**Kick-off: rescue robot for a hire fleet**

A firm that hires out equipment to fire brigades and mine rescue teams needs a remote-controlled scout for collapsed buildings and tunnels. It is a tracked search and rescue robot with tracked flipper arms. We plan for 100 a year.

What it must do:
- Climb stairs of 35 degrees and a single step of 250 mm, forwards and backwards, because it often can't turn round in a void.
- Drive at 1 m/s or more on the level, with 5 kg of payload on its top.
- Send pictures from ahead and behind and gas readings by radio, and light its own way.
- Run for 8 hours of mixed duty, much of it standing and watching, from a 48 V battery.
- Stop at a button on its body, and stand still on the stairs if power fails.

What it must fit:
- Two people carry it, so the target is 50 kg.
- Width 700 mm at most, for broken doorways. Length 800 mm at most with the arms stowed, for the firm's vans.
- It must crawl under a 300 mm gap with antennas and payload off.
- The firm's chargers give 54.6 V and 5 A through an M12 L-coded plug. Its payloads use M12 A-coded five-pin plugs, with 12 V and CAN.

Hirers will drive it into walls, jam its arms in rubble and hose it down afterwards. It must be sealed to IP65, and a jammed or struck arm must not break its drive. At the depot, one fitter must be able to change a track or a drive motor without taking the hull's walls apart.

The maker is a machining and sheet-metal shop. It can't justify moulds or dies for metal pieces at this volume, and its rubber press takes only flat moulds.

# The design

**What the stairs and the step ask**

The pieces add up to an estimated 58 kg, above the 50 kg target. I size for what it will weigh: 58 + 5 kg of payload is 63 kg, or 618 N.

- Stairs: 618 N × sin 35° = 354 N of track pull, plus rolling losses.
- Step: a flipper's tip axle must come up to 250 mm.
- Standing up on the flippers: each pair lifts about half the weight, and the rear pair most of the payload too. That is about 320 N × 0.229 m = 73 N m with the arms level.

**Arms at both ends, and motors that miss each other**

| Choice | Alternative | Why it loses |
|---|---|---|
| Flippers front and rear | Front pair only | In reverse, the plain rear wheel has its axle about 94 mm up, against a 250 mm step |
| Left and right flippers on one shaft | A motor for each flipper | Two more gearmotors add 4.9 kg to a robot that is already too heavy |
| Track motors at diagonal corners | Both on the rear axle, end to end | With 23.5 mm for the gears at each side, 2 × (162 + 23.5) = 371 mm in a hull 217 mm wide inside; widening it makes the robot 754 mm wide |
| Flipper tracks turned by the main wheels | Motors in the flippers | Four more motors, with power carried through joints that turn endlessly |

With diagonal drives, the right side is the left one turned half round, so both use the same pieces. The price of shared shafts is that left and right flippers can't take different angles on uneven rubble.

The main axles are 543 mm apart and the flippers 229 mm between axles. A flipper raised 43° brings its tip axle to 250 mm: 94 + 229 × sin 43°.

**Three motions through one corner**

The main wheel, flipper shaft and flipper track share an axis. A housing on the hull side holds a hollow sleeve in two 6909 bearings, and the main wheel is screwed to the sleeve. The track's middle lies 1.5 mm from the middle of the outer bearing, so its pull hardly bends the sleeve. The 25 mm flipper shaft runs inside, in a needle bearing and a 6805. Three pins on the main wheel turn the flipper's root pulley. No cable crosses a moving joint.

One lip seal closes housing to sleeve, and another closes sleeve to shaft.

**Torque needed and torque given**

| Axis | Needed | Given |
|---|---|---|
| Each track | 354 N / 2 × 0.0716 m = 12.7 N m | 20 N m rated, 40 peak: a 400 W gearmotor, 9:1, then 21 to 42 teeth |
| Flipper pair | 73 N m | 90 N m rated, 130 peak: a 200 W gearmotor, 216:1, then 17 to 42 teeth through an idler |

At 3,000 rpm the track wheel turns at 167 rpm. With 450 mm of track a turn, that is 1.25 m/s.

A jammed or struck flipper could send its blow back through 534:1 into the gearbox. A friction limiter between gear and shaft slips at 130 N m. The shaft's 8 × 7 × 45 keys then bear 94 MPa: 10.4 kN on 37 × 3 mm. Each pinion has two bearings of its own, so the gearmotor's shaft passes only torque.

Spring brakes hold the robot when power fails. The track brake gives 2 N m × 18 = 36 N m at each driven wheel, against 12.7.

**Tracks that stay on in rubble**

Each side has three sprung road wheels. Fixed wheels would save six arms and dampers, but leave only the track's rubber to soften a kerb. The arms give 23 mm before the main wheels reach the ground. Each spring has 2.8 mm wire, 15.2 mm mean diameter and 10 coils, for Gd⁴/8D³n = 17.8 N/mm.

Guide lugs inside the tracks run in grooves of the toothed wheels, and on the main track between twin discs. One spring pulls two upper rollers up to tension each main track. Clamped backstops keep peak pull from pressing the rollers down.

The flipper has one 12.7 mm plate, on its outer side. A second plate inside would add weight and trap the track. The single plate does tilt under load, by an estimated third of a degree at 1 kN between the axles, still to be tested.

**A hull that one fitter can open**

The sides are 9.5 mm plate, because they carry bearings, corner housings and threaded posts. Folded 3 mm sheet would give an M8 × 1 post three turns of thread. Floor and lid are 3 mm sheet on foam gaskets.

The battery lies flat in the hull, boards stand on the lid inside a raised deck, and radios and gas detector sit in a box on top. The top of this stack is 271 mm above the ground on unloaded springs.

Four closed-end M4 nuts, pressed into the box lid in a square of 100 mm, hold the payload, which would slide off a bare lid on the stairs. Struck with ten times its weight, 490 N at 100 mm above the lid, 5 kg pulls 245 N on each of two nuts. That bends the 3 mm lid to about 120 MPa, and it yields at 160.

| Pieces | Material | Process, and what it asks |
|---|---|---|
| Hull sides, end walls, deck, deck box, brackets, flipper plates, arms | 6061-T6 | Milled; pockets with rounded corners |
| Corner housings, toothed wheels, discs | 6061-T6 | Turned, then teeth or holes milled |
| Sleeves, flipper hubs, coupling, posts | 7075-T6 | Turned; posts from hexagon bar, which leaves spanner flats |
| Half shafts | 42CrMo4 | Turned, hardened, ground, chromed under the seal |
| Gears | 16MnCr5 | Hobbed, case-hardened |
| Floor, lid, side covers | 6061-T6 | Laser-cut flat |
| Frame plates, box lid, guards, battery straps | 5052-H32 | Laser-cut; the straps folded |
| Tracks | Natural rubber on aramid cords | Moulded flat; ribs in the mould hold the cords at their depth |
| Gaskets | Foam | Laser-cut frames |

Bought: gearmotors, limiters, encoders, servo drives, dampers, bearings, seals, battery, radios, cameras, lamps, gas detector, buttons and sockets.

**Power, stopping and long descents**

The pack holds 720 Wh, or 90 W over 8 hours. Radios, cameras, lamps, gas detector and control take about 32 W, which leaves 58 W on average for driving.

The stop button opens the contactor and drops the brakes, while video stays on. Going down 35° at full speed returns up to 354 N × 1.25 m/s = 443 W at the tracks, less losses. Two 18 ohm resistors on the floor take 56.5² / 9 = 355 W. Until losses are shown to cover the other 88 W, the controller must hold descents with a full pack to 355 / 354 = 1.0 m/s. The resistors' thermostats stop the robot if they overheat.

**Building it and changing worn parts**

1. Build four corner cartridges and screw them into the hull sides.
2. Add gears and motors on their brackets, then join sides and end walls with the shaft couplings between them.
3. Fit floor and battery, then posts, arms and rollers.
4. Slide each main track on together with its two wheels, because the lugs can't cross a rim. Add the outer discs, covers and flippers.
5. Wire the hull, then add lid, deck, box and antennas.

A main track comes off in the reverse of step 4. For a motor, deck, lid and floor come off, and the unit lifts out on its bracket. The walls stay joined.

**Check against the brief**

| Target | Verdict |
|---|---|
| Stairs, 35° | Pull met: 558 N rated against 354 N. Grip to be tested; it needs a friction of 0.7 |
| 250 mm step, both ways | Reach met; the climb to be tested |
| 1 m/s | Met: 1.25 m/s |
| 5 kg payload | Met: drives sized for it, and four M4 nuts in the box lid hold it. A payload with other holes needs an adapter plate |
| Pictures, gas, light, radio | Met: two cameras, four-gas detector, and two twin lamps at each end, since with none at the tail it would reverse in the dark. Only the pair that faces the way it drives is lit. Radio range in rubble and tunnels to be tested |
| 8 hours | To be tested; depends on the share of driving |
| Stop button, holding on stairs | Button and brake torque met: 36 N m against 12.7. Grip to be tested |
| 50 kg | Missed: about 58 kg estimated. At least 8 kg must leave the carried load. Each flipper is held by one M8 screw: would the firm carry the four, once weighed, as a second load? |
| 700 mm wide | Met: 600 mm over the hub caps |
| 800 mm long, arms stowed | Met: 705 mm, arms upright |
| 300 mm gap | Height met: 271 mm, arms level. With its antennas off it has no dependable radio link, so short ones that stay under 300 mm must be chosen |
| Charger and payload plugs | Met: one charging socket, four payload sockets |
| IP65 | To be tested |
| Jammed or struck arm | Limiter fitted; blows to be tested |
| Track or motor change | Met by the layout; time to be tested |
| The maker's shop | Met for metal: no piece needs a mould or die. The tracks are endless, so a flat mould must press them length by length; the joins are to be tested |

Weak spots I accept, unless a change is named:
- The whole weight on one flipper pair asks 618 N × 0.229 m = 142 N m, so the limiter slips. The controller must keep a lone pair at least 51° from level, where it asks 89 N m of the rated 90.
- Both pairs can't lie along the hull at once, because the tips would meet. The controller lets only one pair at a time pass the hull's side.
- The stop button has no guard, so rubble between the tracks can press it, and only a hand can twist it out again. It must get a collar that still lets a gloved palm in.
- The wire handles are thin for the fingers, and the flippers are no safe hold instead, so a safe carry by two people is missed. Thick folding handles must replace the wire ones, one over each end wall; their room beside the antennas has to be worked out.
- Changing the battery is workshop work.
- The roller backstops need resetting as a track beds in.
- Nothing here is explosion-protected, so it must stay out of flammable gas. Collapsed buildings can hold it, so the remote must sound an alarm at the usual tenth of the lower explosive limit, for the operator to back out; neither remote nor alarm is in the model yet. Gassy mines allow only certified machines, and a shell of aluminium, which can spark against rusty steel, bars this one: would the firm write a ban from such mines into its hire terms?

I have yet to draw the folding handles and the stop button's collar, and to choose the short antennas, so the model that follows lacks them. They hold up its release, and so do the firm's answers on the second load and on gassy mines.

design.py (build123d, millimetres) builds the pieces and their assembly, and ends with product, the parts list, where each made piece names the folder of its shop programs. Its other words: bodies: what moves as one, the first standing still; joins: how the copies of a body hold; joints: a tree, each at 0 in the pose drawn; stops: copies that meet at the end of a range; loops: pins that close a linkage; couples: gears, screws, belts and cables; followers: pushed along until they touch; springs: their two ends; cables: drawn only; order: each copy with the way it comes from, and how far; show: about six seconds of the product at work; yearly: how many are made in a year; spec: the ratings, loads, sizes and flows of such a product; drives: what moves each axis; tools: tool points with their payload. Part 1 of 4:

FILE: design.py
"""Tracked search and rescue robot: a sealed hull between two sprung rubber tracks, with a tracked flipper at each corner."""

from math import acos, atan2, cos, degrees, dist, hypot, pi, radians, sin, sqrt, tan

from build123d import *


# Each side is laid out in its own frame: X along the hull, with the driven corner at +X, Y up from the axles, Z outward from
# the centre plane. The right side is the left one turned half round, so both use the same pieces. A name that ends in _AT is a Z.

# ---- main sizes
AXLE = 271.5  # from the middle of the hull to each main axle
FLIPPER = 229  # root axle to tip axle
FLIPPER_DOWN = 62  # degrees below level, standing on the tips
SHEET, THIN_SHEET = 3.04, 2.28
GASKET, GASKET_W, GASKET_PLAY = 2, 6, 0.2  # foam frames under the covers
REBATE, REBATE_DEEP, REBATE_R = 2.5, 1.4, 5  # each lies in a rebate inside the screws, squeezed 30% when its cover seats on metal
CORD, CORD_GROOVE, CORD_DEEP = 2, 2.7, 1.5  # O-rings and their grooves, squeezed 25%
SEAL_WASHER = (4.5, 7, 1)  # under each screw that passes a wall by a clearance hole

# ---- metric screws: pitch, clearance hole, cap head, key
PITCH = {3: 0.5, 4: 0.7, 5: 0.8, 6: 1, 8: 1.25}
CLEAR = {3: 3.4, 4: 4.5, 5: 5.5, 6: 6.6, 8: 9}
HEAD = {3: 5.5, 4: 7, 5: 8.5, 6: 10, 8: 13}
KEY = {3: 2.5, 4: 3, 5: 4, 6: 5, 8: 6}
SUNK = 2.24  # a countersunk head, in diameters (ISO 10642)
DOWEL, DOWEL_SHORT, DOWEL_LONG = 4, 5.5, 7.5

# ---- hull
HULL_END, HULL_SIDE, WALL = 335, 118, 9.5
HULL_TOP, HULL_BOTTOM, HULL_CHAMFER = 47, -55, 24
INNER_AT = HULL_SIDE - WALL
RIM_IN, RIM_STATIONS, RIM_ACROSS, RIM_TAP = 4, (-302, -210, -110, 0, 110, 210, 302), (-55, 55), 11  # the covers' screws
FLOOR_END, LID_TOP = HULL_END - HULL_CHAMFER, HULL_TOP + SHEET
RIM_X, RIM_Y, FLOOR_RIM_X = HULL_END - RIM_IN, HULL_SIDE - RIM_IN, FLOOR_END - RIM_IN
END_STEPS = ((-24, 21), (-40, HULL_CHAMFER + WALL))  # inside an end wall: below this height, this thick
END_SCREWS = ((WALL / 2, 36), (WALL / 2, -16), (16, -39))  # behind the end face, height
END_DOWELS = ((WALL / 2, 24), (13, -30))
SIDE_POCKETS = ((93, 184, -38, 30), (-120, -93, -30, 30), (16, 66, -27, 39), (-66, -16, -27, 12), (-11, 11, -10, 30))  # from X, to X, from Y, to Y
END_POCKETS = ((46, 91, -19, 30), (-91, -73, -19, 39))
LEDGE_POCKET, WALL_POCKET_DEEP, WALL_POCKET_R = (-91, 91, -35, -8), 6.5, 8
CAMERA_Z, CAMERA_D, CAMERA_SCREWS = 5, 16, 17
NOSE_W, NOSE_H, NOSE_T, NOSE_WAIST, NOSE_WAIST_W, NOSE_SCREWS, NOSE_EYE, NOSE_BEVEL = 232, 57, 7.94, 3, 76, 35, 20, 1.5
NOSE_BOSS, NOSE_BOSS_H, NOSE_TAP = 14, 5, 9.5  # the panel's screws end blind, in bosses inside the wall; the tail has the same wall and panel as the nose
LAMP_Y, LAMP_W, LAMP_H, LAMP_R, LAMP_RIM, LAMP_RIM_T, LAMP_LEAD, LEAD_HOLE = 78, 40, 20, 7, 3, 4, 66, 6

# ---- raised deck, deck box and antennas
DECK_FRONT, DECK_H, DECK_WALL, DECK_BOSS, DECK_CORNER, DECK_EAVE = -4, 41.5, 4, 6, 6.5, 3
DECK_TOP = LID_TOP + DECK_H
PANEL_Z, STOP_Y, CHARGE_Y, BUTTON_HOLE = 21, 82, -98, 22.5  # on the deck's rear face
VENTS, SOCKETS, OUTER_SOCKETS = ([(s * y, z) for s in (1, -1)] for y, z in ((45, 24), (70, 18), (95, 24)))  # on its front face
PORTS = VENTS + SOCKETS + OUTER_SOCKETS
PORT_THREAD, GAS_THREAD, FINE_PITCH = 16, 20, 1.5
ROD_X, ROD_Y, ROD_H, N_TYPE = 260, 101, 328, (15.875, 1.058)  # N-type bulkhead, 5/8-24
RODS = [(ROD_X, s * ROD_Y) for s in (1, -1)]
WHIP_X, WHIP_Y, WHIP_H, SMA = 323, 40, 392, (6.35, 0.706)  # SMA bulkhead, 1/4-36
FOOT_L, FOOT_W, FOOT_T, FOOT_SHIFT, FOOT_SCREWS, ROD_HOLE = 62, 26, 6.35, -10, (-34, 15), 16
JACK_COLLAR, N_FREE, SMA_FREE, COAX_DROP = 3, 10, 8, 5  # each bulkhead jack: its collar, the free thread for a plug, and the lead under its inner end
BOX_X, BOX_L, BOX_W, BOX_H, BOX_WALL, BOX_FLOOR, BOX_CORNER, BOX_EAVE = 165, 246, 170, 71, 4, 3.5, 10, 3
LUG_OUT, LUG_H, LUG_FILLET = 4.5, 20, 5
BOX_LUGS = [(-8, s * (BOX_W / 2 + LUG_OUT)) for s in (1, -1)] + [(e * (BOX_L / 2 + LUG_OUT), s * 49) for e in (1, -1) for s in (1, -1)]
BOX_RIM_IN, BOX_BOSS, BOX_TAP = 3.5, 5, 8
BOX_SCREWS = [(e * 60, s * (BOX_W / 2 - BOX_RIM_IN)) for e in (1, -1) for s in (1, -1)] + [(e * (BOX_L / 2 - BOX_RIM_IN), s * 54) for e in (1, -1) for s in (1, -1)]
GAS_Y, GAS_Z = 66, 33
PAYLOAD_NUTS = [(e * 50, s * 50) for e in (1, -1) for s in (1, -1)]  # in the box lid
BOX_RING, DECK_WINDOW = (234, 158, 14), (218, 142, 8)  # under the box: an O-ring, and the deck's opening inside it
WAY_X, WAY_D, WAY_SEAT = 85, 30, 39  # cable way in the box's floor, from its middle
GROMMET_BORE, GROMMET_D, GROMMET_PANEL, GROMMET_LIP = 24, 37, 2, 2.2
HANDLE_D, HANDLE_Y, HANDLE_DROP, HANDLE_BENDS, HANDLE_Z = 5.5, 29, 33, (8.5, 12), 51  # spring wire: either bears the whole robot; the rear one swings up inside the whip
EYE_Y, EYE_D, EYE_L, EYE_OUT, EYE_BORE, EYE_TAP = 40, 10, 19, 13, 6.1, 6.2
HANDLE_TIP = EYE_Y + EYE_D / 2 + 0.2

# ---- tracks: round teeth of 10 mm pitch inside, a cleat at every second tooth outside; offsets are from the cord line
TOOTH_PITCH, ROOT_TEETH, TIP_TEETH = 10, 45, 31
LAND, TOOTH_SEAT, TOOTH_R, GAP_R, BACK, CLEAT = -1.8, -1.6, 2.8, 3.175, 3.5, 9
CLEAT_FOOT, CLEAT_TOP = 6, 3
CORDS_T, CORDS_EDGE = 1.2, 2  # a band of cords carries the pull, under 1.2 mm of rubber; it ends so far from each edge
CORD_RIB, CORD_RIB_EVERY = (0.8, 8), 2  # in every second land, at both edges, a rib of the mould holds the cords at their depth: width, length
GUIDE, GUIDE_FOOT, GUIDE_TOP, GUIDE_LEAD, GUIDE_PLAY = -10.2, 5.4, 3, 1.5, 0.25  # the middle of each tooth rises to a guide lug, 5.8 above the tooth's tip
GUIDE_GROOVE, MAIN_GROOVE, FLIPPER_GROOVE = -11, 36, 12  # the lugs run in a groove of each toothed wheel, and between the twin discs
ROOT_R, TIP_R = ROOT_TEETH * TOOTH_PITCH / (2 * pi), TIP_TEETH * TOOTH_PITCH / (2 * pi)
MAIN_AT, MAIN_W, CROWN = 141, 65, 83
FLIPPER_AT, FLIPPER_W = 212, 60
RIDE = TOOTH_R - TOOTH_SEAT  # plain wheels ride on the teeth, so far inside the cords

# ---- suspension
ROAD_PITCH, ROAD_Y, ROAD_R, ROLLER_X, ROLLER_R = 115, -63.3, 27, 98, 23
CROWN_CENTRE = (AXLE**2 - (CROWN - ROOT_R) ** 2) / (2 * (CROWN - ROOT_R))
ROLLER_Y = sqrt((CROWN_CENTRE + CROWN - ROLLER_R - RIDE) ** 2 - ROLLER_X**2) - CROWN_CENTRE
ARM, ARM_DOWN, ARM_SWING, ARM_EYE = 55, 30, 35, 31  # the swing ends on a buffer, which gives 3 degrees more
ARM_W, ARM_WEB, ARM_PAD, PAD_D, PIVOT_BOSS, PIVOT_BORE, WHEEL_BOSS = 22, 4.5, 9, 13, 18, 12, 32
ARM_AT = MAIN_AT + (MAIN_W - ARM_W) / 2
ARM_BACK, ARM_BACK_R, ARM_FILLET = 5.5, 14, 2.286  # web and pivot boss reach on toward the inner disc: 10 thick in all, against side loads
PIN_HEAD, PIN_HEAD_T, PIN_SEAT = 9, 1.5, 9.5  # the head of the damper's pin is sunk in the arm's back
SEAT_LIP, SEAT_LIP_D = 3, 21
STATIONS = ((-ROAD_PITCH, -1), (0, 1), (ROAD_PITCH, 1))  # each road wheel, and the way that its arm points
PIVOTS = [(x - way * ARM * cos(radians(ARM_DOWN)), ROAD_Y + ARM * sin(radians(ARM_DOWN))) for x, way in STATIONS]
DAMPER_LEAD, DAMPER_RISE = 10.6, 58.5  # its upper eye, from the arm's pivot
DAMPER_TOPS = [(x + way * DAMPER_LEAD, y + DAMPER_RISE) for (x, y), (_, way) in zip(PIVOTS, STATIONS)]
DAMPER_L, DAMPER_SHUT = (dist((DAMPER_LEAD, DAMPER_RISE), (ARM_EYE * cos(radians(a)), ARM_EYE * sin(radians(a)))) for a in (-ARM_DOWN, ARM_SWING - ARM_DOWN))
DAMPER_AT, DAMPER_EYE_W, DAMPER_SEAT, DAMPER_PIN, DAMPER_STROKE = ARM_AT + ARM_PAD + 5, 18, 10, 6, 20
SPRING_WIRE, SPRING_D, SPRING_COILS, SPRING_FREE, SPRING_L = 2.8, 18, 10, 64, DAMPER_L - 2 * DAMPER_SEAT  # 18 N/mm, shot-peened: the robot settles 9.5 mm on its road wheels
BUFFER_D, BUFFER_L = 20, 24
BUFFER_PLACE = Vector(ARM, (WHEEL_BOSS + BUFFER_D) / 2).rotate(Axis.Z, ARM_SWING - ARM_DOWN)
BUFFERS = [(x + way * BUFFER_PLACE.X, y + BUFFER_PLACE.Y) for (x, y), (_, way) in zip(PIVOTS, STATIONS)]
FRAME_AT, FRAME_T = ARM_AT + ARM_W + 1.3, 4.76
POST_HEX, POST_PIN, POST_TAP = 14.287, 9.96, 14
POST_CORNERS = POST_HEX / cos(radians(30)) + 0.1
POST_STUD, POST_THREAD, POST_RELIEF = WALL, (8, 1), (6.4, 1.5)  # M8 x 1
STUB_HEAD, STUB_L = 3, FRAME_AT - ARM_AT + 1.2  # stub pins on the frame plate bear the buffers and the roller carriers
# One spring draws both roller carriers up: they take up 11 mm of track, and keep 300 N in it, against a rated pull of 279 N. With the robot on level ground,
# a backstop is pushed up to each carrier and clamped, so that no greater pull can press it down; it is set again as the track beds in
CARRIER, CARRIER_UP, CARRIER_SWING, CARRIER_BAR, CARRIER_FILLET = 78, 12, 33, 14, 7
CARRIER_PIVOTS = {e: (e * (ROLLER_X - CARRIER * cos(radians(CARRIER_UP))), ROLLER_Y - CARRIER * sin(radians(CARRIER_UP))) for e in (1, -1)}
CARRIER_TAIL, TAIL_SLOT = 13, 4.3  # a dowel in its tail runs in a slot of the frame plate
PARK_R, PARK_UP = 21, 7  # while a track is fitted, a spare M5 screw through plate and carrier holds the roller down, clear of the guide lugs
BACKSTOP_X, BACKSTOP_D, BACKSTOP_L, WASHER = 55, 15, 12, (5.3, 10, 1)
ANCHOR_R, ANCHOR_D, ANCHOR_L, ANCHOR_NECK, ANCHOR_NECK_D = 48, 6, 35, 3.5, 4  # the spring's pin
ANCHOR_X, TENSIONER_Y = CARRIER_PIVOTS[1][0] + ANCHOR_R * cos(radians(CARRIER_UP)), CARRIER_PIVOTS[1][1] + ANCHOR_R * sin(radians(CARRIER_UP))
TENSIONER_WIRE, TENSIONER_D, TENSIONER_COILS, TENSIONER_FREE, TENSIONER_AT = 2.3, 19, 22, 80, 148
TENSIONER_L = 2 * ANCHOR_X + ANCHOR_NECK_D + TENSIONER_WIRE
DISC_HUB, DISC_W, DISC_WEB, DISC_RIM, DISC_HOLES = 15, 12, 3.5, 4, 6
ROAD_HOLES, ROLLER_HOLES = (15.5, 8), (12.5, 5)  # radius, diameter
COVER_SCREWS, COVER_SPACER = ((-13, 15), (13, 15)), 14
COVER_RESTS = ((-64, 8), (64, 8))  # two more spacers take knocks on its ears
COVER_AT = FRAME_AT + FRAME_T + COVER_SPACER

# ---- corner: housing, hollow sleeve and flipper shaft on one axis
BEARING = {6000: (10, 26, 8), 6002: (15, 32, 9), 6805: (25, 37, 7), 6808: (40, 52, 7), 6909: (45, 68, 12)}
NEEDLE = (25, 32, 12)  # HK 2512, 15 kN static: it bears the flipper gear's 4.3 kN
DISC_HUB_L = MAIN_GROOVE / 2 - BEARING[6000][2]
SHAFT_CLIP = {6: (5.7, 0.8, 0.7, 1.3, 2.7), 15: (14.3, 1.1, 1, 2.2, 3.6), 25: (24.2, 1.3, 1.2, 1.75, 1.75), 40: (38.8, 1.6, 1.5, 2.3, 2.3), 45: (42.5, 1.85, 1.75, 4.7, 6.7)}  # DIN 471 (25, 40: flat snap rings): groove, its width, thickness, back, lug
BORE_CLIP = {26: (27.2, 1.3, 1.2, 2.8, 4.7), 32: (33.7, 1.3, 1.2, 3.2, 5.4), 37: (38.2, 1.6, 1.5, 2.3, 2.3), 52: (53.3, 1.6, 1.5, 2.3, 2.3), 68: (71, 2.65, 2.5, 6.1, 7.8)}  # DIN 472 (37, 52: flat snap rings)
PLAY, SPIGOT_PLAY, GRIP = 0.03, 0.08, 0.02  # off a shaft, and a large spigot, that is pushed in by hand; off a bore that a ring or dowel is pressed into
NEEDLE_SEAT = NEEDLE[1] - 2 * GRIP  # R6, for a drawn cup in aluminium
SPIGOT_D, SPIGOT_L, FLANGE_D, FLANGE_T, HOUSING_D, HOUSING_L, FLANGE_R = 74, 8, 104, 7, 77, 70.5, 46
FLANGE_FLATS = 2 * (HULL_TOP - 1)  # across its two flats: the flange ends under the hull's top edge, clear of lid and deck
FLANGE_SCREWS = [(FLANGE_R * cos(radians(a)), FLANGE_R * sin(radians(a))) for a in (-40, -22, 22, 40, 140, 158, 202, 220)]
SLEEVE_AT, SLEEVE_SPAN, SEAL_LAND, SEAL_LAND_L, SEAL_W = 114, 64, 50, 13, 8
SLEEVE_FLANGE, SLEEVE_FLANGE_T, SLEEVE_NOSE, SLEEVE_BORE, SLEEVE_LIP, WHEEL_SCREW_R = 71, 7, 7, 28, 33, 30.5
SLEEVE_WAIST, SLEEVE_RAMP = 40, 6  # between its two bearing seats
SLEEVE_FACE = SLEEVE_SPAN + SEAL_LAND_L
SLEEVE_L = SLEEVE_FACE + SLEEVE_FLANGE_T + SLEEVE_NOSE
SHAFT_D, SHAFT_BAR, SHAFT_GAP, SHAFT_END_AT, SHAFT_SPAN, SHAFT_TAP = 25, 28.575, 0.5, 279, 77, 20
JOURNAL = SHAFT_D - 0.01  # g5: shafts and pinions slide into their bearings by hand
CHROME = 0.015  # on the half shaft, outside its snap ring
UNDER_CHROME = JOURNAL - 0.01 - 2 * CHROME  # ground so, it is 24.98 when plated, and the bearing passes over it to its bare seat
SHAFT_WAIST, SHAFT_COLLAR_L, SHAFT_RAMP, SHAFT_BORE, SHAFT_BORE_DEEP = 20, 4, 12, 13, 96  # to save weight
SHAFT_KEY, SHAFT_KEYS = 45, {"coupling": 25.5, "limiter": 74, "hub": 254}  # DIN 6885 A 8 x 7, 94 MPa when the limiter slips: length, middles
KEYWAY = {5: (5, 3, 2.3), 6: (6, 3.5, 2.8), 8: (7, 4, 3.3)}  # key width: its height, depth in the shaft, depth in the hub
COUPLING_D, COUPLING_L = 42, 98
WHEEL_RIM, WHEEL_BARREL, GROOVE_WALL, WHEEL_WEB, DRIVE_PIN_R, DRIVE_PIN_HEX, WHEEL_HOLES = 128, 117, 2.5, 8, 50, 12, (47.5, 20)
GUARD_D, GUARD_BORE, GUARD_T, GUARD_SCREW_R, GUARD_TAP = 140, 80, 1.52, 66.6, 7.5

# ---- flipper
PLATE_AT, PLATE_T, PLATE_ROOT, PLATE_TIP, PLATE_BEVEL = 273.3, 12.7, 66, 45, 10
CHEVRONS, CHEVRON_L, CHEVRON_SLANT, CHEVRON_RIB, CHEVRON_EDGE, CHEVRON_DEEP, POCKET_R = (42, 102, 162), 50, 17, 3, 8, 1.5, 3.5
BACK_RIM, BACK_END, BACK_POCKET_DEEP, BACK_POCKET_R = 9, 12, 9, 5  # a pocket behind the hub; from hub to tip the plate is solid, against the track's pull
BACK_SLOTS, BACK_SLOT_W, BACK_SLOT_DEEP = ((152, 24, 48), (152, -24, 48), (90, 0, 24)), 8, 1.5  # in the inner face: place, length
BACK_HOLES, BACK_HOLE, BACK_HOLE_DEEP = [(116, v) for v in (-21, -7, 7, 21)], 3.4, 3
BLOCK_L, BLOCK_W, BLOCK_T, BLOCK_TRAVEL, BLOCK_R, DRAW_WALL, DRAW_POCKET, DRAW_POCKET_R, DRAW_TAP = 50, 44, 6, 3, 5, 4, 10, 1.7, 13
TIP_SCREWS = [(u, v) for u in (-18, 0, 18) for v in (-15, 15)]
CAP_D, CAP_H, CAP_SCREW_R, CAP_BORE, CAP_BORE_DEEP, END_BORE, END_BORE_DEEP = 60, 14, 24, 9.2, 8, 14, 6
HUB_PILOT, HUB_FLANGE, HUB_FLANGE_T, HUB_BODY, HUB_END_AT = 36, 58, 10, 42.6, 229
SHEAR_PIN, SHEAR_PIN_DEEP = 5, 7  # a hardened dowel carries the torque from hub to plate
ROOT_BOSS, ROOT_BOSS_D, ROOT_WEB, ROOT_LIP, ROOT_HOLES, PIN_HOLE = (20, 42), 60, 6, 47, (44, 24), 10.2
ROOT_SEAT = FLIPPER_W / 2 - BEARING[6808][2]
TIP_RIM, TIP_BARREL, TIP_BOSS, TIP_BOSS_D, TIP_WEB, TIP_LIP, TIP_HOLES = 83.5, 72.5, (12, 42), 40, 4, 27, (28, 14)
TIP_SEAT = FLIPPER_W / 2 - BEARING[6002][2]
TIP_FLANGE, TIP_FLANGE_T, TIP_SHOULDER = 56, 7, 19.5

# ---- drives
MODULE, BACKLASH = 2, 0.12
GEAR_TEETH, TRACK_PINION, IDLER_TEETH, FLIPPER_PINION = 42, 21, 34, 17
TRACK_MOTOR_X = MODULE * (GEAR_TEETH + TRACK_PINION) / 2  # from the axle, toward the middle
IDLER_X = MODULE * (GEAR_TEETH + IDLER_TEETH) / 2
FLIPPER_MOTOR_X = IDLER_X + MODULE * (IDLER_TEETH + FLIPPER_PINION) / 2
GEAR_FACE_AT, TRACK_GEAR_W, TRACK_GEAR_HUB, TRACK_GEAR_L, FLIPPER_GEAR_W, IDLER_W, IDLER_AT = 107.2, 12, 52, 20, 16, 16, 91.2
GEAR_SEAT, GEAR_HOLES, IDLER_HOLES, IDLER_PIN, IDLER_BORE, IDLER_PIN_DEEP = 40, (31, 8), (19.5, 14), 12, 14, 7
LIMITER_D, LIMITER_L, LIMITER_PILOT, LIMITER_SCREW_R, GEAR_RECESS, GEAR_WEB = 62, 40, 38, 25, 70, 8
PINION_SHOULDER, PINION_STEP, PINION_PLAY, PINION_RELIEF = 28, 0.6, 0.2, (32, 0.5)  # each pinion runs in two 6805 bearings of its own, so the gearmotor's shaft passes only torque
MOTOR_SHAFT, MOTOR_PILOT, MOTOR_NOSE, MOTOR_SCREW_R = 16, BEARING[6805][1] - GRIP, 2, 26  # one bore of the bracket takes the pilot and the inner bearing
MOTOR_KEYS, MOTOR_KEY_END_AT = {"track": 25, "flipper": 28}, 114  # DIN 6885 A 5 x 5
MOTOR_SCREWS = [(MOTOR_SCREW_R * cos(radians(a)), MOTOR_SCREW_R * sin(radians(a))) for a in range(45, 360, 90)]
TRACK_MOTOR_AT, FLIPPER_MOTOR_AT, MOTOR_D, MOTOR_TAP, MOTOR_COLLAR = 85, 81, 60, 10, 20
MOTOR_BRAKE, MOTOR_OUTLET_W, MOTOR_LEAD_Y = 40, 20, 37  # brake and encoder fill the tail, where two potted leads leave sideways
BRACKET_H, BRACKET_PLATE, BRACKET_FOOT, BRACKET_SCREW_Y = 90, MOTOR_NOSE + BEARING[6805][2], 12, 39
TRACK_BRACKET = {"plate": (-28, 28), "feet": ((-28, 21),), "screws": (-15, 15), "dowels": ((-23, BRACKET_SCREW_Y), (-23, -BRACKET_SCREW_Y))}  # X from the motor
FLIPPER_BRACKET = {"plate": (-90, 33), "feet": ((-90, -74), (-23, 33)), "screws": (-82, 23), "dowels": ((10, -BRACKET_SCREW_Y),)}
BRACKET_WAIST, BRACKET_WAIST_R, BRACKET_GRIP = 44, 7, 17  # the screws' heads are sunk
# With lid and floor off, a gearmotor comes out on its bracket, with pinion and idler: 7 inward, off dowels and seats, then toward the middle, out of mesh, then up.
BRACKET_RELIEF, BRACKET_RELIEF_X, IDLER_SEAT = 3.5, -31, 4.8  # the flipper bracket's back steps away from the other side's track motor, and leaves it 7.5
RING_AT, RING_D, RING_W, READER_SCREWS, READER_TAP = 52, 54, 10, 12, 6

# ---- electrics
BATTERY = (170, 150, 80)
RAIL_Y, RAIL_W, RAIL_T = 65, 15, 8  # the pack lies on two rubber rails near the hull sides, clear of dents in the floor
STRAP_H = RAIL_T + BATTERY[2]
STRAP_Y, STRAP_W, STRAP_FOOT, STRAP_GAP, STRAP_BEND, STRAP_SCREW_X, PAD_T, PAD_GAP = 45, 25, 108, 0.5, 2.5, 100, 3, 2
CLINCH_HOLE, CLINCH_D, CLINCH_H, CLINCH_SHANK = 5.4, 7.9, 2, 0.9
BLIND_HOLE, BLIND_KNURL, BLIND_BARREL, BLIND_H, BLIND_TAP = 6.4, 6.49, 5.4, 10, 8  # closed-end clinch nuts
SERVO_X, SERVO_Y, SERVO_SCREWS = 47, -20, 38
CABLE_WINDOWS = {"Long edge trim": ((100, 42), [(60, 80), (60, -80)]), "Short edge trim": ((26, 52), [(297, -44)])}  # length and width, places
LID_WINDOWS = [(*at, *size) for size, places in CABLE_WINDOWS.values() for at in places] + [(54, 0, 60, 96), (222, -52, 80, 76), (292, 45, 50, 100)]  # x, y, length, width
WINDOW_R, TRIM_T, TRIM_LIP = 8, 0.8, 2.5
CLIP, CLIPS = (12, 30, 8), [(x, -32) for x in (-250, -90, 121, 274)] + [(x, RING_AT + RING_W / 2) for x in (-250, -176)]  # under the lid
BOARD_T, BOARD_EDGE, BOARD_CORNER, STANDOFF, STANDOFF_D = 1.6, 4.5, 2, 9, 4.2
BOARDS = {"Power board": (54, 0, 82, 100), "Control board": (222, -52, 104, 80)}  # x, y, length, width
PLUGS = {  # where each lead meets its board, from the board's middle
    "Power board": {
        "plus": (34, 12), "minus": (24, 42), "switched": (35, -13), "converter": (35, 29), "left rear": (8, -44), "left front": (-10, -44), "right rear": (8, 44), "right front": (-10, 44),
        "resistor": (-26, 43), "signals": (-25.5, -44),
    },
    "Control board": {
        "coil": (-34, 32), "gas": (-20, 32), "video": (-4, 32), "supply": (13, 32), "command": (30, 32), "stop": (45, 5), "right lamp": (45, -8), "left lamp": (45, -21),
        "left sockets": (-45, -23), "left drives": (-45, -8), "right drives": (-45, 8), "right sockets": (-45, 23), "signals": (-3, -33), "thermostats": (37, 18), "tail lamps": (32, -33),
    },
}
LID_UNITS = {  # x, y, length, width, height
    "Main fuse": (135, -52, 22, 50, 20), "Contactor": (135, 22, 40, 44, 33), "Converter": (215, 55, 70, 56, 22), "Button fuse": (159, -60, 12, 24, 18),
    "Charge fuse": (108, -34, 12, 24, 18), "Charge diode": (290, -88, 18, 11, 20),
}
BOX_UNITS = {"Video radio": (10, 0, 70, 120, 28), "Command radio": (85, 50, 50, 30, 18), "Gas detector": (-68, 0, 60, 90, 45)}
RESISTOR, RESISTOR_X, RESISTOR_TAP, RESISTOR_LEAD_Y = (70, 100, 10), 215, 8, 30  # two brake resistors lie on the floor, which is their heat sink, far from the pack
RESISTOR_HOLES = [(e * 29, s * 44) for e in (1, -1) for s in (1, -1)]
SERVO_BODY, TERMINALS = (66, 58, 25), (72, 24, 40, 11)  # the battery's terminal block: x, length, width, height
EAR, EAR_T = 5, 3  # every unit has two ears, with their holes so far outside its body


def side_holes():
    """Where a hull side is drilled, in its own frame."""
    (track, _), (flipper, _) = PINIONS
    brackets = ((track, TRACK_BRACKET), (flipper, FLIPPER_BRACKET))
    return {
        "M5": [(e * AXLE + x, y) for e in (1, -1) for x, y in FLANGE_SCREWS] + [(at + x, s * BRACKET_SCREW_Y) for at, b in brackets for x in b["screws"] for s in (1, -1)],
        "M8": PIVOTS + DAMPER_TOPS,
        "M3": [(e * SERVO_X + s * SERVO_SCREWS, SERVO_Y) for e in (1, -1) for s in (1, -1)],
        "clear": [(e * (HULL_END - x), y) for e in (1, -1) for x, y in END_SCREWS],
        "dowel": [(e * (HULL_END - x), y) for e in (1, -1) for x, y in END_DOWELS] + [(at + x, y) for at, b in brackets for x, y in b["dowels"]],
    }


def ring_of(radius, count, start=0):
    return [(radius * cos(radians(start + 360 * k / count)), radius * sin(radians(start + 360 * k / count))) for k in range(count)]


def rim_screws(end):
    return [(x, s * RIM_Y) for x in RIM_STATIONS for s in (1, -1)] + [(e * end, y) for e in (1, -1) for y in RIM_ACROSS]


def board_holes(name):
    _, _, length, width = BOARDS[name]
    return [(e * (length / 2 - BOARD_EDGE), s * (width / 2 - BOARD_EDGE)) for e in (1, -1) for s in (1, -1)]


def ear_holes(units):
    return [(x, y + s * (width / 2 + EAR)) for x, y, _, width, _ in units for s in (1, -1)]


PINIONS = [(AXLE - TRACK_MOTOR_X, 0), (FLIPPER_MOTOR_X - AXLE, 0)]
DECK_FRONT_SCREWS = [(0, 16), (0, -16)]
DECK_SCREWS = [p for p in rim_screws(RIM_X) if p[0] >= 0] + DECK_FRONT_SCREWS
DECK_TAPS = [(BOX_X + x, y) for x, y in BOX_LUGS] + [(ROD_X + x, s * ROD_Y) for x in FOOT_SCREWS for s in (1, -1)]
STANDOFFS = {name: [(x + u, y + v) for u, v in board_holes(name)] for name, (x, y, *_) in BOARDS.items()}
LID_HOLES = {3: ear_holes(LID_UNITS.values()), STANDOFF_D: sum(STANDOFFS.values(), []), CLEAR[4]: rim_screws(RIM_X), BLIND_HOLE: DECK_FRONT_SCREWS}  # drilled after the laser
STRAP_SCREWS = [(e * STRAP_SCREW_X, s * STRAP_Y) for e in (1, -1) for s in (1, -1)]
RESISTOR_SCREWS = [(e * RESISTOR_X + x, y) for e in (1, -1) for x, y in RESISTOR_HOLES]
SPOKE_HOLES = [a + 120 * k for k in range(3) for a in (40, 80)]  # degrees, between the drive pins


# ---------------------------------------------------------------- the tracks' paths
def wrap(circles):
    """The cord line, anticlockwise round circles (x, y, r): for each its first angle, its sweep, and the straight that follows."""
    pairs = list(zip(circles, circles[1:] + circles[:1]))
    leaves = [atan2(b[1] - a[1], b[0] - a[0]) - acos(max(-1, min(1, round((a[2] - b[2]) / dist(a[:2], b[:2]), 12)))) for a, b in pairs]
    return [(*a, leaves[k - 1], (leaves[k] - leaves[k - 1]) % (2 * pi), sqrt(max(0, dist(a[:2], b[:2]) ** 2 - (a[2] - b[2]) ** 2))) for k, (a, b) in enumerate(pairs)]


def length_of(path):
    return sum(r * sweep + straight for _, _, r, _, sweep, straight in path)


def along(path, s):
    """The place s along the cord line, with its X pointing outward."""
    s %= length_of(path)
    for x, y, r, first, sweep, straight in path:
        if s <= r * sweep + straight:
            angle, run = first + min(s / r, sweep), max(0, s - r * sweep)
            return Location((x + r * cos(angle) - run * sin(angle), y + r * sin(angle) + run * cos(angle)), degrees(angle))
        s -= r * sweep + straight


def teeth_of(path, first):
    count = round(length_of(path) / TOOTH_PITCH)
    return [first + k * length_of(path) / count for k in range(count)]


def tooth_angle(path, first, k):
    """Degrees at which a tooth lies in the middle of the wrap of circle k."""
    _, _, r, start, sweep, _ = path[k]
    middle = length_of(path[:k]) + r * sweep / 2
    return degrees(start + sweep / 2 + min(((s - middle + length_of(path) / 2) % length_of(path) - length_of(path) / 2 for s in teeth_of(path, first)), key=abs) / r)


MAIN_PATH = wrap([(0, -CROWN_CENTRE, CROWN_CENTRE + CROWN), (-AXLE, 0, ROOT_R), (-ROAD_PITCH, ROAD_Y, ROAD_R + RIDE), (ROAD_PITCH, ROAD_Y, ROAD_R + RIDE), (AXLE, 0, ROOT_R)])  # 154 teeth
MAIN_FIRST = MAIN_PATH[0][2] * MAIN_PATH[0][4] / 2  # a tooth at the crown
WHEEL_TURN = tooth_angle(MAIN_PATH, MAIN_FIRST, 4)
FLIPPER_PATH = wrap([(0, 0, ROOT_R), (FLIPPER, 0, TIP_R)])  # 84 teeth
FLIPPER_FIRST = ROOT_R * ((radians(WHEEL_TURN + FLIPPER_DOWN) - FLIPPER_PATH[0][3]) % (2 * pi / ROOT_TEETH))
TIP_TURN = tooth_angle(FLIPPER_PATH, FLIPPER_FIRST, 1)
AXLE_Z = -min((Rot(Z=-FLIPPER_DOWN) * along(FLIPPER_PATH, s) * Pos(CLEAT, e * CLEAT_TOP / 2)).position.Y for s in teeth_of(FLIPPER_PATH, FLIPPER_FIRST)[::2] for e in (1, -1))


# ---------------------------------------------------------------- sketches and holes that many pieces share
LOW = (Align.CENTER, Align.CENTER, Align.MIN)
HIGH = (Align.CENTER, Align.CENTER, Align.MAX)


def corners_of(rows):
    """The points (radius, z) of a half section given as rows (diameter, z) or (diameter, z, chamfer)."""
    points = []
    for k, (d, z, *edge) in enumerate(rows):
        for other in (rows[k - 1], rows[(k + 1) % len(rows)]) if edge else ():
            share = edge[0] / hypot((other[0] - d) / 2, other[1] - z)
            points.append((d / 2 + (other[0] - d) / 2 * share, z + (other[1] - z) * share))
        if not edge:
            points.append((d / 2, z))
    return points


def half_section(rows):
    return Face(Wire.make_polygon([(r, 0, z) for r, z in corners_of(rows)]))


def seat_of(number):
    return BEARING[number][1] - GRIP


def groove(d, clips, z, way):
    """Rows for a circlip's groove in diameter d, from z on in the way (1 or -1) that the section runs."""
    floor, width = clips[round(d)][:2]
    return [(d, z), (floor, z), (floor, z + way * width), (d, z + way * width)]


def core_of(m):
    return round(m - PITCH[m] + 0.001, 1)


def drilled_depth(m, depth):
    return depth + 2 * PITCH[m]


def point_of(d):
    return d / 2 / tan(radians(59))


def blind_rows(m, depth, z=0, way=-1):
    """Rows for a blind tapped hole on the axis, from its mouth at z to the drill's point."""
    deep = drilled_depth(m, depth)
    return [(m, z), (m, z + way * depth), (core_of(m), z + way * depth), (core_of(m), z + way * deep), (0, z + way * (deep + point_of(core_of(m))))]


def tapped(m, depth):
    return Solid.revolve(half_section([(0, 0), *blind_rows(m, depth)]), 360, Axis.Z)


def reamed(d, depth):
    return Solid.revolve(half_section([(0, 0), (d, 0), (d, -depth), (d - 0.2, -depth), (d - 0.2, -depth - 0.6), (0, -depth - 0.6 - point_of(d - 0.2))]), 360, Axis.Z)


def countersunk(m, depth):
    return Solid.revolve(half_section([(0, 0), (SUNK * m + 0.1, 0), (CLEAR[m], (CLEAR[m] - SUNK * m - 0.1) / 2), (CLEAR[m], -depth), (0, -depth)]), 360, Axis.Z)


def facing(at, way):
    return Location(Plane(origin=at, z_dir=way))


def room(length, width, corner=0, bosses=(), boss=0, grow=0):
    """The inside of a wall that has bosses for its screws, or a line so far outside it."""
    with BuildSketch() as outline:
        Rectangle(length + 2 * grow, width + 2 * grow)
        for centre in bosses:
            with Locations(centre):
                Circle(boss - grow, mode=Mode.SUBTRACT)
    inside = outline.faces().sort_by(SortBy.AREA)[-1]
    return inside.fillet_2d(max(corner + grow, 1), inside.vertices())


def band(path, offset):
    """All that lies inside a line at this offset from the cords."""
    def spot(x, y, r, angle):
        return Vector(x + (r + offset) * cos(angle), y + (r + offset) * sin(angle))
    edges = []
    for (x, y, r, first, sweep, straight), following in zip(path, path[1:] + path[:1]):
        edges.append(Edge.make_three_point_arc(*(spot(x, y, r, first + share * sweep) for share in (0, 0.5, 1))))
        if straight > 0.01:
            edges.append(Edge.make_line(spot(x, y, r, first + sweep), spot(*following[:4])))
    return Face(Wire(edges))


def lever(r0, length, r1):
    return band(wrap([(0, 0, r0), (length, 0, r1)]), 0)


def gear_outline(teeth):
    """Involute teeth of 20 degrees, one of them on +X."""
    pitch = MODULE * teeth / 2
    base, root, tip = pitch * cos(radians(20)), pitch - 1.25 * MODULE, pitch + MODULE

    def half(r):
        lean = acos(min(1, base / r))
        return (pi * MODULE / 2 - BACKLASH) / (2 * pitch) + tan(radians(20)) - radians(20) - tan(lean) + lean

    def spot(r, angle):
        return Vector(r * cos(angle), r * sin(angle))

    low, edges = max(base, root), []
    radii = [low + (tip - low) * share for share in (0, 0.1, 0.3, 0.6, 1)]
    for k in range(teeth):
        middle, step = 2 * pi * k / teeth, 2 * pi / teeth
        for s in (-1, 1):
            edges.append(Edge.make_spline([spot(r, middle + s * half(r)) for r in radii]))
            if low > root:
                edges.append(Edge.make_line(spot(root, middle + s * half(low)), spot(low, middle + s * half(low))))
        edges.append(Edge.make_three_point_arc(*(spot(tip, middle + s * half(tip)) for s in (-1, 0, 1))))
        edges.append(Edge.make_three_point_arc(spot(root, middle + half(low)), spot(root, middle + step / 2), spot(root, middle + step - half(low))))
    face = Face(Wire(edges))
    return face if face.normal_at().Z > 0 else -face


def hub_keyway(bore, width, length):
    return Solid.make_box(bore / 2 + KEYWAY[width][2], width, length, Plane((0, -width / 2, 0)))


def shaft_keyway(d, width, middle, length):
    with BuildPart() as slot:
        with BuildSketch(Plane((d / 2 - KEYWAY[width][1], 0, middle), x_dir=(0, 0, 1), z_dir=(1, 0, 0))):
            SlotOverall(length, width - GRIP)  # P9
        extrude(amount=width)
    return slot.part


# ---------------------------------------------------------------- hull
def wall_pockets(boxes):
    with BuildSketch() as pockets:
        for x0, x1, y0, y1 in boxes:
            with Locations(((x0 + x1) / 2, (y0 + y1) / 2)):
                RectangleRounded(x1 - x0, y1 - y0, WALL_POCKET_R)
    return pockets.sketch


def make_hull_side():
    holes = side_holes()
    with BuildPart() as side:
        with BuildSketch():
            Polygon((-FLOOR_END, HULL_BOTTOM), (FLOOR_END, HULL_BOTTOM), (HULL_END, HULL_BOTTOM + HULL_CHAMFER), (HULL_END, HULL_TOP), (-HULL_END, HULL_TOP), (-HULL_END, HULL_BOTTOM + HULL_CHAMFER), align=None)
            with Locations((AXLE, 0), (-AXLE, 0)):
                Circle(SPIGOT_D / 2, mode=Mode.SUBTRACT)
            for points, d in ((holes["M5"], 5), (holes["M8"], 8), (holes["clear"], CLEAR[4])):
                with Locations(*points):
                    Circle(d / 2, mode=Mode.SUBTRACT)
        extrude(amount=WALL)
        with Locations((AXLE, 0, WALL), (-AXLE, 0, WALL)):  # room for the O-rings under the corner housings
            Cylinder(SPIGOT_D / 2 + CORD_GROOVE, CORD_DEEP, align=HIGH, mode=Mode.SUBTRACT)
        with BuildSketch():  # rebates for the gaskets
            for end, y in ((HULL_END, HULL_TOP + REBATE_R - REBATE_DEEP), (FLOOR_END, HULL_BOTTOM - REBATE_R + REBATE_DEEP)):
                with Locations((0, y)):
                    SlotCenterToCenter(2 * (end - WALL + REBATE), 2 * REBATE_R)
        extrude(amount=REBATE, mode=Mode.SUBTRACT)
        extrude(wall_pockets(SIDE_POCKETS), WALL_POCKET_DEEP, mode=Mode.SUBTRACT)  # they save weight
        with Locations(*PINIONS):  # the pinions' outer bearings
            Cylinder(seat_of(6805) / 2, BEARING[6805][2], align=LOW, mode=Mode.SUBTRACT)
            Cylinder(PINION_RELIEF[0] / 2, BEARING[6805][2] + PINION_RELIEF[1], align=LOW, mode=Mode.SUBTRACT)
        with Locations((IDLER_X - AXLE, 0)):
            Cylinder((IDLER_PIN + GRIP) / 2, IDLER_PIN_DEEP, align=LOW, mode=Mode.SUBTRACT)
        with Locations(*(facing((x, y, 0), (0, 0, -1)) for x, y in holes["dowel"])):
            add(reamed(DOWEL - GRIP, DOWEL_SHORT), mode=Mode.SUBTRACT)
        with Locations(*(facing((x, y, 0), (0, 0, -1)) for x, y in holes["M3"])):
            add(tapped(3, READER_TAP), mode=Mode.SUBTRACT)
        with Locations(*(facing((x, y, WALL - RIM_IN), (0, way, 0)) for x in RIM_STATIONS for y, way in ((HULL_TOP, 1), (HULL_BOTTOM, -1)))):
            add(tapped(4, RIM_TAP), mode=Mode.SUBTRACT)
    return side.part


def end_wall_holes():
    """Blind tapped holes in an end wall, as (size, depth, mouth, way out): X across, Y up, Z outward from its face."""
    holes = [(4, RIM_TAP + 1, (s * INNER_AT, y, -z), (s, 0, 0)) for s in (1, -1) for z, y in END_SCREWS]
    holes += [(4, RIM_TAP, (x, HULL_TOP, -RIM_IN), (0, 1, 0)) for x in RIM_ACROSS]
    holes += [(4, RIM_TAP, (x, HULL_BOTTOM, FLOOR_RIM_X - HULL_END), (0, -1, 0)) for x in RIM_ACROSS]
    holes += [(3, READER_TAP, (s * CAMERA_SCREWS, CAMERA_Z, -WALL), (0, 0, -1)) for s in (1, -1)]
    holes += [(3, READER_TAP, (-RING_AT - RING_W / 2, s * READER_SCREWS, -WALL), (0, 0, -1)) for s in (1, -1)]
    return holes + [(4, NOSE_TAP, (s * NOSE_SCREWS, CAMERA_Z, 0), (0, 0, 1)) for s in (1, -1)]


def make_end_wall():
    (y1, t1), (y2, t2) = END_STEPS
    with BuildPart() as wall:
        with BuildSketch(Plane.YZ):
            Polygon((HULL_TOP, 0), (HULL_BOTTOM + HULL_CHAMFER, 0), (HULL_BOTTOM, -HULL_CHAMFER), (HULL_BOTTOM, -t2), (y2, -t2), (y2, -t1), (y1, -t1), (y1, -WALL), (HULL_TOP, -WALL), align=None)
            for y, z in ((HULL_TOP, -WALL), (HULL_BOTTOM, -t2)):  # rebates for the gaskets
                with Locations((y, z)):
                    Rectangle(2 * REBATE_DEEP, 2 * REBATE, mode=Mode.SUBTRACT)
        extrude(amount=INNER_AT, both=True)
        extrude(Pos(Z=-t1) * wall_pockets([LEDGE_POCKET]), t1 - WALL, mode=Mode.SUBTRACT)
        extrude(Pos(Z=-WALL) * wall_pockets(END_POCKETS), WALL_POCKET_DEEP, mode=Mode.SUBTRACT)
        with Locations(facing((0, CAMERA_Z, -WALL), (0, 0, -1))):
            CounterBoreHole(CAMERA_D / 2, CAMERA_D / 2 + CORD_GROOVE, CORD_DEEP, WALL)
        with Locations((NOSE_SCREWS, CAMERA_Z, -WALL), (-NOSE_SCREWS, CAMERA_Z, -WALL)):
            Cylinder(NOSE_BOSS / 2, NOSE_BOSS_H, align=HIGH)
        with Locations((LAMP_LEAD, CAMERA_Z), (-LAMP_LEAD, CAMERA_Z)):  # the lamps' leads
            CounterBoreHole(LEAD_HOLE / 2, LEAD_HOLE / 2 + CORD_GROOVE, CORD_DEEP, WALL)
        for m, depth, at, way in end_wall_holes():
            add(facing(at, way) * tapped(m, depth), mode=Mode.SUBTRACT)
        with Locations(*(facing((s * INNER_AT, y, -z), (s, 0, 0)) for s in (1, -1) for z, y in END_DOWELS)):
            add(reamed(DOWEL + GRIP, DOWEL_LONG), mode=Mode.SUBTRACT)
    return wall.part


def make_floor():
    with BuildPart() as floor:
        with BuildSketch():
            RectangleRounded(2 * FLOOR_END, 2 * HULL_SIDE, 1.5)
            with Locations(*rim_screws(FLOOR_RIM_X), *STRAP_SCREWS, *RESISTOR_SCREWS):
                Circle(CLEAR[4] / 2, mode=Mode.SUBTRACT)
        extrude(amount=SHEET)
    return floor.part


def make_lid():
    with BuildPart() as lid:
        with BuildSketch():
            RectangleRounded(2 * HULL_END, 2 * HULL_SIDE, 1.5)
            for x, y, length, width in LID_WINDOWS:  # cable ways and air ways into the deck
                with Locations((x, y)):
                    RectangleRounded(length, width, WINDOW_R, mode=Mode.SUBTRACT)
            for d, points in LID_HOLES.items():
                with Locations(*points):
                    Circle(d / 2, mode=Mode.SUBTRACT)
        extrude(amount=SHEET)
    return lid.part


DECK_L, DECK_X = HULL_END - DECK_FRONT, (HULL_END + DECK_FRONT) / 2
DECK_ROOM = (DECK_L - 2 * DECK_WALL, 2 * (HULL_SIDE - DECK_WALL), DECK_CORNER, [(x - DECK_X, y) for x, y in DECK_SCREWS], DECK_BOSS)
BOX_ROOM = (BOX_L - 2 * BOX_WALL, BOX_W - 2 * BOX_WALL, BOX_CORNER, BOX_SCREWS, BOX_BOSS)


def gasket(*inside):
    with BuildPart() as frame:
        with BuildSketch():
            add(room(*inside, grow=REBATE - GASKET_PLAY))
            add(room(*inside, grow=REBATE - GASKET_PLAY - GASKET_W), mode=Mode.SUBTRACT)
        extrude(amount=GASKET)
    return frame.part


def make_floor_gasket():
    return gasket(2 * (FLOOR_END - WALL), 2 * INNER_AT)


def make_lid_gasket():
    return gasket(2 * (HULL_END - WALL), 2 * INNER_AT)


def make_deck_gasket():
    return gasket(*DECK_ROOM)


def make_box_gasket():
    return gasket(*BOX_ROOM)


def make_lamp_panel():
    half = [(NOSE_WAIST_W / 2, NOSE_H / 2 - NOSE_WAIST), (NOSE_WAIST_W / 2 + 3 * NOSE_WAIST, NOSE_H / 2), (NOSE_W / 2, NOSE_H / 2)]
    top = [(-x, y) for x, y in half[::-1]] + half
    with BuildPart() as panel:
        with BuildSketch() as outline:
            Polygon(*[(x, -y) for x, y in top], *top[::-1], align=None)
            fillet(outline.vertices(), 6)
        extrude(amount=NOSE_T)
        Hole(NOSE_EYE / 2)
        for rim, depth in ((0, NOSE_T), (LAMP_RIM, LAMP_RIM_T)):  # lamp windows, and behind them the seats for the lamps' rims
            with BuildSketch():
                with Locations((LAMP_Y, 0), (-LAMP_Y, 0)):
                    RectangleRounded(LAMP_W + 2 * rim, LAMP_H + 2 * rim, LAMP_R + rim)
            extrude(amount=depth, mode=Mode.SUBTRACT)
        chamfer(panel.edges().group_by(Axis.Z)[-1], NOSE_BEVEL)
        with Locations((NOSE_SCREWS, 0, NOSE_T), (-NOSE_SCREWS, 0, NOSE_T)):
            add(countersunk(4, NOSE_T), mode=Mode.SUBTRACT)
    return panel.part


def make_battery_strap():
    x, top = BATTERY[0] / 2 + STRAP_GAP, STRAP_H + PAD_GAP
    inside = [(-STRAP_FOOT, 0), (-x, 0), (-x, top), (x, top), (x, 0), (STRAP_FOOT, 0)]
    outside = [(-STRAP_FOOT, THIN_SHEET), (-x - THIN_SHEET, THIN_SHEET), (-x - THIN_SHEET, top + THIN_SHEET), (x + THIN_SHEET, top + THIN_SHEET), (x + THIN_SHEET, THIN_SHEET), (STRAP_FOOT, THIN_SHEET)]
    with BuildPart() as strap:
        with BuildSketch(Plane.XZ) as hat:
            Polygon(*inside, *outside[::-1], align=None)
            for bends, radius in ((inside[2:4] + outside[1::3], STRAP_BEND), (outside[2:4] + inside[1::3], STRAP_BEND + THIN_SHEET)):
                fillet([v for v in hat.vertices() if any(dist((v.X, v.Y), p) < 0.01 for p in bends)], radius)
        extrude(amount=STRAP_W / 2, both=True)
        with Locations((STRAP_SCREW_X, 0), (-STRAP_SCREW_X, 0)):
            Hole(CLINCH_HOLE / 2)
    return strap.part


def make_battery_pad():
    with BuildPart() as pad:
        with BuildSketch():
            RectangleRounded(BATTERY[0] - 10, STRAP_W, 2)
        extrude(amount=PAD_T)
    return pad.part


def make_battery_rail():
    with BuildPart() as rail:
        with BuildSketch():
            RectangleRounded(BATTERY[0] - 10, RAIL_W, 2)
        extrude(amount=RAIL_T)
    return rail.part

# ---------------------------------------------------------------- deck and deck box
def make_deck():
    with BuildPart() as deck:
        with BuildSketch():
            with Locations((DECK_X, 0)):
                RectangleRounded(DECK_L, 2 * HULL_SIDE, 1.5)
        extrude(amount=DECK_H)
        with BuildSketch(Plane((DECK_X, 0, DECK_H))):  # its top stands proud along both sides
            RectangleRounded(DECK_L, 2 * (HULL_SIDE + DECK_EAVE), 1.5)
        extrude(amount=-DECK_WALL)
        for grow, depth in ((0, DECK_H - DECK_WALL), (REBATE, REBATE_DEEP)):
            extrude(Pos(DECK_X, 0) * room(*DECK_ROOM, grow=grow), depth, mode=Mode.SUBTRACT)
        for points, d in ((DECK_SCREWS, CLEAR[4]), (DECK_TAPS, 4), ([(WHIP_X, WHIP_Y)], SMA[0])):
            with Locations(*points):
                Hole(d / 2)
        with Locations((ROD_X, ROD_Y, DECK_H), (ROD_X, -ROD_Y, DECK_H)):  # an O-ring lies under each antenna's foot
            CounterBoreHole(ROD_HOLE / 2, ROD_HOLE / 2 + CORD_GROOVE, CORD_DEEP)
        with BuildSketch(Plane((BOX_X, 0, DECK_H))):
            RectangleRounded(*DECK_WINDOW)
        extrude(amount=-DECK_WALL, mode=Mode.SUBTRACT)
        with BuildSketch(Plane((BOX_X, 0, DECK_H))):
            add(room(*BOX_RING, grow=CORD_GROOVE / 2))
            add(room(*BOX_RING, grow=-CORD_GROOVE / 2), mode=Mode.SUBTRACT)
        extrude(amount=-CORD_DEEP, mode=Mode.SUBTRACT)
        with Locations(*(facing((DECK_FRONT, y, z), (-1, 0, 0)) for y, z in PORTS), facing((HULL_END, CHARGE_Y, PANEL_Z), (1, 0, 0))):
            Cylinder(PORT_THREAD / 2, 3 * DECK_WALL, align=HIGH, mode=Mode.SUBTRACT)
        with Locations(*(facing((HULL_END, y, PANEL_Z), (1, 0, 0)) for y in (0, STOP_Y))):
            Cylinder(BUTTON_HOLE / 2, DECK_WALL, align=HIGH, mode=Mode.SUBTRACT)
    return deck.part


def make_deck_box():
    with BuildPart() as box:
        with BuildSketch() as foot:  # six lugs hold it down
            Rectangle(BOX_L, BOX_W)
            for x, y in BOX_LUGS:
                with Locations((x, y)):
                    Circle(LUG_OUT + 0.5)
            fillet([v for v in foot.vertices() if any(dist((v.X, v.Y), p) < 2 * LUG_OUT for p in BOX_LUGS)], LUG_FILLET)
        extrude(amount=LUG_H)
        Box(BOX_L, BOX_W, BOX_H, align=LOW)
        for grow, z in ((0, BOX_FLOOR), (REBATE, BOX_H - REBATE_DEEP)):
            extrude(Pos(Z=z) * room(*BOX_ROOM, grow=grow), BOX_H, mode=Mode.SUBTRACT)
        for points, d in ((BOX_LUGS, CLEAR[4]), (ear_holes(BOX_UNITS.values()), 3)):
            with Locations(*points):
                Hole(d / 2)
        with Locations(facing((WAY_X, 0, 0), (0, 0, -1))):
            CounterBoreHole(WAY_D / 2, WAY_SEAT / 2, BOX_FLOOR - GROMMET_PANEL, BOX_FLOOR)
        with Locations(*((x, y, BOX_H) for x, y in BOX_SCREWS)):
            add(tapped(3, BOX_TAP), mode=Mode.SUBTRACT)
        for e in (1, -1):
            with Locations(facing((e * BOX_L / 2, e * GAS_Y, GAS_Z), (e, 0, 0))):
                Cylinder(GAS_THREAD / 2, 3 * BOX_WALL, align=HIGH, mode=Mode.SUBTRACT)
            with Locations(*(facing((e * BOX_L / 2, s * EYE_Y, HANDLE_Z), (e, 0, 0)) for s in (1, -1))):
                Cylinder(CLEAR[4] / 2, 2 * BOX_WALL, align=HIGH, mode=Mode.SUBTRACT)
    return box.part


def make_box_lid():
    with BuildPart() as lid:
        with BuildSketch():
            RectangleRounded(BOX_L + 2 * BOX_EAVE, BOX_W + 2 * BOX_EAVE, 2)
            with Locations(*PAYLOAD_NUTS):
                Circle(BLIND_HOLE / 2, mode=Mode.SUBTRACT)
            with Locations(*BOX_SCREWS):
                Circle(CLEAR[3] / 2, mode=Mode.SUBTRACT)
        extrude(amount=SHEET)
    return lid.part


def make_antenna_foot():
    with BuildPart() as foot:
        with BuildSketch():
            with Locations((FOOT_SHIFT, 0)):
                RectangleRounded(FOOT_L, FOOT_W, 4)
            Circle(N_TYPE[0] / 2, mode=Mode.SUBTRACT)
            with Locations(*((x, 0) for x in FOOT_SCREWS)):
                Circle(CLEAR[4] / 2, mode=Mode.SUBTRACT)
        extrude(amount=FOOT_T)
    return foot.part


EYE_SECTION = [*blind_rows(4, EYE_TAP, 0, 1)[::-1], (EYE_D, 0, 0.3), (EYE_D, EYE_L, 1), (0, EYE_L)]


def make_handle_eye():
    with BuildPart() as eye:
        revolve(half_section(EYE_SECTION), Axis.Z)
        with Locations((0, 0, EYE_OUT)):
            Cylinder(EYE_BORE / 2, 2 * EYE_D, rotation=(0, 90, 0), mode=Mode.SUBTRACT)
    return eye.part


def make_handle():
    (small, large), tip = HANDLE_BENDS, HANDLE_TIP
    with BuildPart() as handle:
        with BuildLine() as bow:
            FilletPolyline((-tip, 0), (-HANDLE_Y, 0), (-HANDLE_Y, -HANDLE_DROP / 2), radius=small)
            FilletPolyline((-HANDLE_Y, -HANDLE_DROP / 2), (-HANDLE_Y, -HANDLE_DROP), (HANDLE_Y, -HANDLE_DROP), (HANDLE_Y, -HANDLE_DROP / 2), radius=large)
            FilletPolyline((HANDLE_Y, -HANDLE_DROP / 2), (HANDLE_Y, 0), (tip, 0), radius=small)
        with BuildSketch(Plane.YZ.offset(-tip)):
            Circle(HANDLE_D / 2)
        sweep(path=bow.wire())
    return handle.part


# ---------------------------------------------------------------- corner
def housing_section():
    """Z from the hull's outer face. One bore takes both bearings and the seal; two circlips stand between the bearings."""
    bore, wide, first = seat_of(6909), BEARING[6909][2], SLEEVE_AT - HULL_SIDE
    return [
        (bore, -SPIGOT_L, 0.5), (SPIGOT_D - SPIGOT_PLAY, -SPIGOT_L, 0.8), (SPIGOT_D - SPIGOT_PLAY, 0), (FLANGE_D, 0, 0.5), (FLANGE_D, FLANGE_T, 0.5), (HOUSING_D, FLANGE_T),
        (HOUSING_D, HOUSING_L, 0.8), (bore, HOUSING_L, 0.5), *groove(bore, BORE_CLIP, first + SLEEVE_SPAN - wide, -1), *groove(bore, BORE_CLIP, first + wide, 1)[::-1],
    ]


def make_corner_housing():
    with BuildPart() as housing:
        revolve(half_section(housing_section()), Axis.Z)
        with BuildSketch():
            Rectangle(FLANGE_D, FLANGE_D + 2)
            Rectangle(FLANGE_D, FLANGE_FLATS, mode=Mode.SUBTRACT)
        extrude(amount=FLANGE_T, mode=Mode.SUBTRACT)
        with Locations(*FLANGE_SCREWS):
            Hole(CLEAR[5] / 2)
    return housing.part


SLEEVE_RELIEF = (BEARING[6909][2] + 1, SLEEVE_SPAN - BEARING[6909][2] - 1)


def sleeve_section(driven):
    """Z from the inner bearing's inner face. A driven sleeve reaches on into the hull, for its gear. Each bore is wider than the one behind it."""
    seat, bore, cup, shoulder, (low, high) = BEARING[6909][0], seat_of(6805), NEEDLE_SEAT, GEAR_FACE_AT - SLEEVE_AT, SLEEVE_RELIEF
    if driven:
        end = shoulder - TRACK_GEAR_L - 4.5
        inner = [(SLEEVE_BORE, end, 0.5), (GEAR_SEAT, end, 0.8), *groove(GEAR_SEAT, SHAFT_CLIP, shoulder - TRACK_GEAR_L, -1)[::-1], (GEAR_SEAT, shoulder), (seat, shoulder, 0.8)]
    else:
        inner = [(SLEEVE_BORE, INNER_AT - SLEEVE_AT, 0.5), (seat, INNER_AT - SLEEVE_AT, 0.8)]
    flange, step = SLEEVE_FACE + SLEEVE_FLANGE_T, SHAFT_SPAN - BEARING[6805][2]
    return [
        *inner, *groove(seat, SHAFT_CLIP, 0, -1)[::-1], (seat, low), (SLEEVE_WAIST, low + SLEEVE_RAMP), (SLEEVE_WAIST, high - SLEEVE_RAMP), (seat, high),
        (seat, SLEEVE_FACE), (SLEEVE_FLANGE, SLEEVE_FACE, 0.5), (SLEEVE_FLANGE, flange, 0.5), (SEAL_LAND - SPIGOT_PLAY, flange), (SEAL_LAND - SPIGOT_PLAY, SLEEVE_L, 0.8),
        (bore, SLEEVE_L, 0.5), *groove(bore, BORE_CLIP, SHAFT_SPAN, 1)[::-1], (bore, step), (SLEEVE_LIP, step), (SLEEVE_LIP, NEEDLE[2] + 2), (cup, NEEDLE[2]), (cup, 0), (SLEEVE_BORE, 0),
    ]


GEAR_KEY = (GEAR_FACE_AT - SLEEVE_AT - TRACK_GEAR_L / 2, 18)  # DIN 6885 A 6 x 6, low for the hollow sleeve's wall, 67 MPa at peak: middle, length


def sleeve(driven):
    with BuildPart() as tube:
        revolve(half_section(sleeve_section(driven)), Axis.Z)
        with PolarLocations(WHEEL_SCREW_R, 6):
            Hole(2.5)
        if driven:
            add(shaft_keyway(GEAR_SEAT, 6, *GEAR_KEY), mode=Mode.SUBTRACT)
    return tube.part


def make_drive_sleeve():
    return sleeve(driven=True)


def make_idle_sleeve():
    return sleeve(driven=False)


SEAL_RING_BORE = BEARING[6909][0] + 2 * GRIP  # it slips over the bearing seats, and is bonded
SEAL_RING_SECTION = [(SEAL_RING_BORE, 0), (SEAL_LAND - 2, 0), (SEAL_LAND, 2.5), (SEAL_LAND, SEAL_LAND_L), (SEAL_RING_BORE, SEAL_LAND_L, 0.6)]


def make_seal_ring():
    """The hard land for the sleeve's seal, and the outer bearing's shoulder."""
    with BuildPart() as ring:
        revolve(half_section(SEAL_RING_SECTION), Axis.Z)
    return ring.part


SHAFT_COLLAR, SHAFT_RACE_END = SLEEVE_AT + SHAFT_SPAN - BEARING[6805][2], SLEEVE_AT + NEEDLE[2] + 3
SHAFT_CHROME_AT = SLEEVE_AT + SHAFT_SPAN + SHAFT_CLIP[SHAFT_D][1]
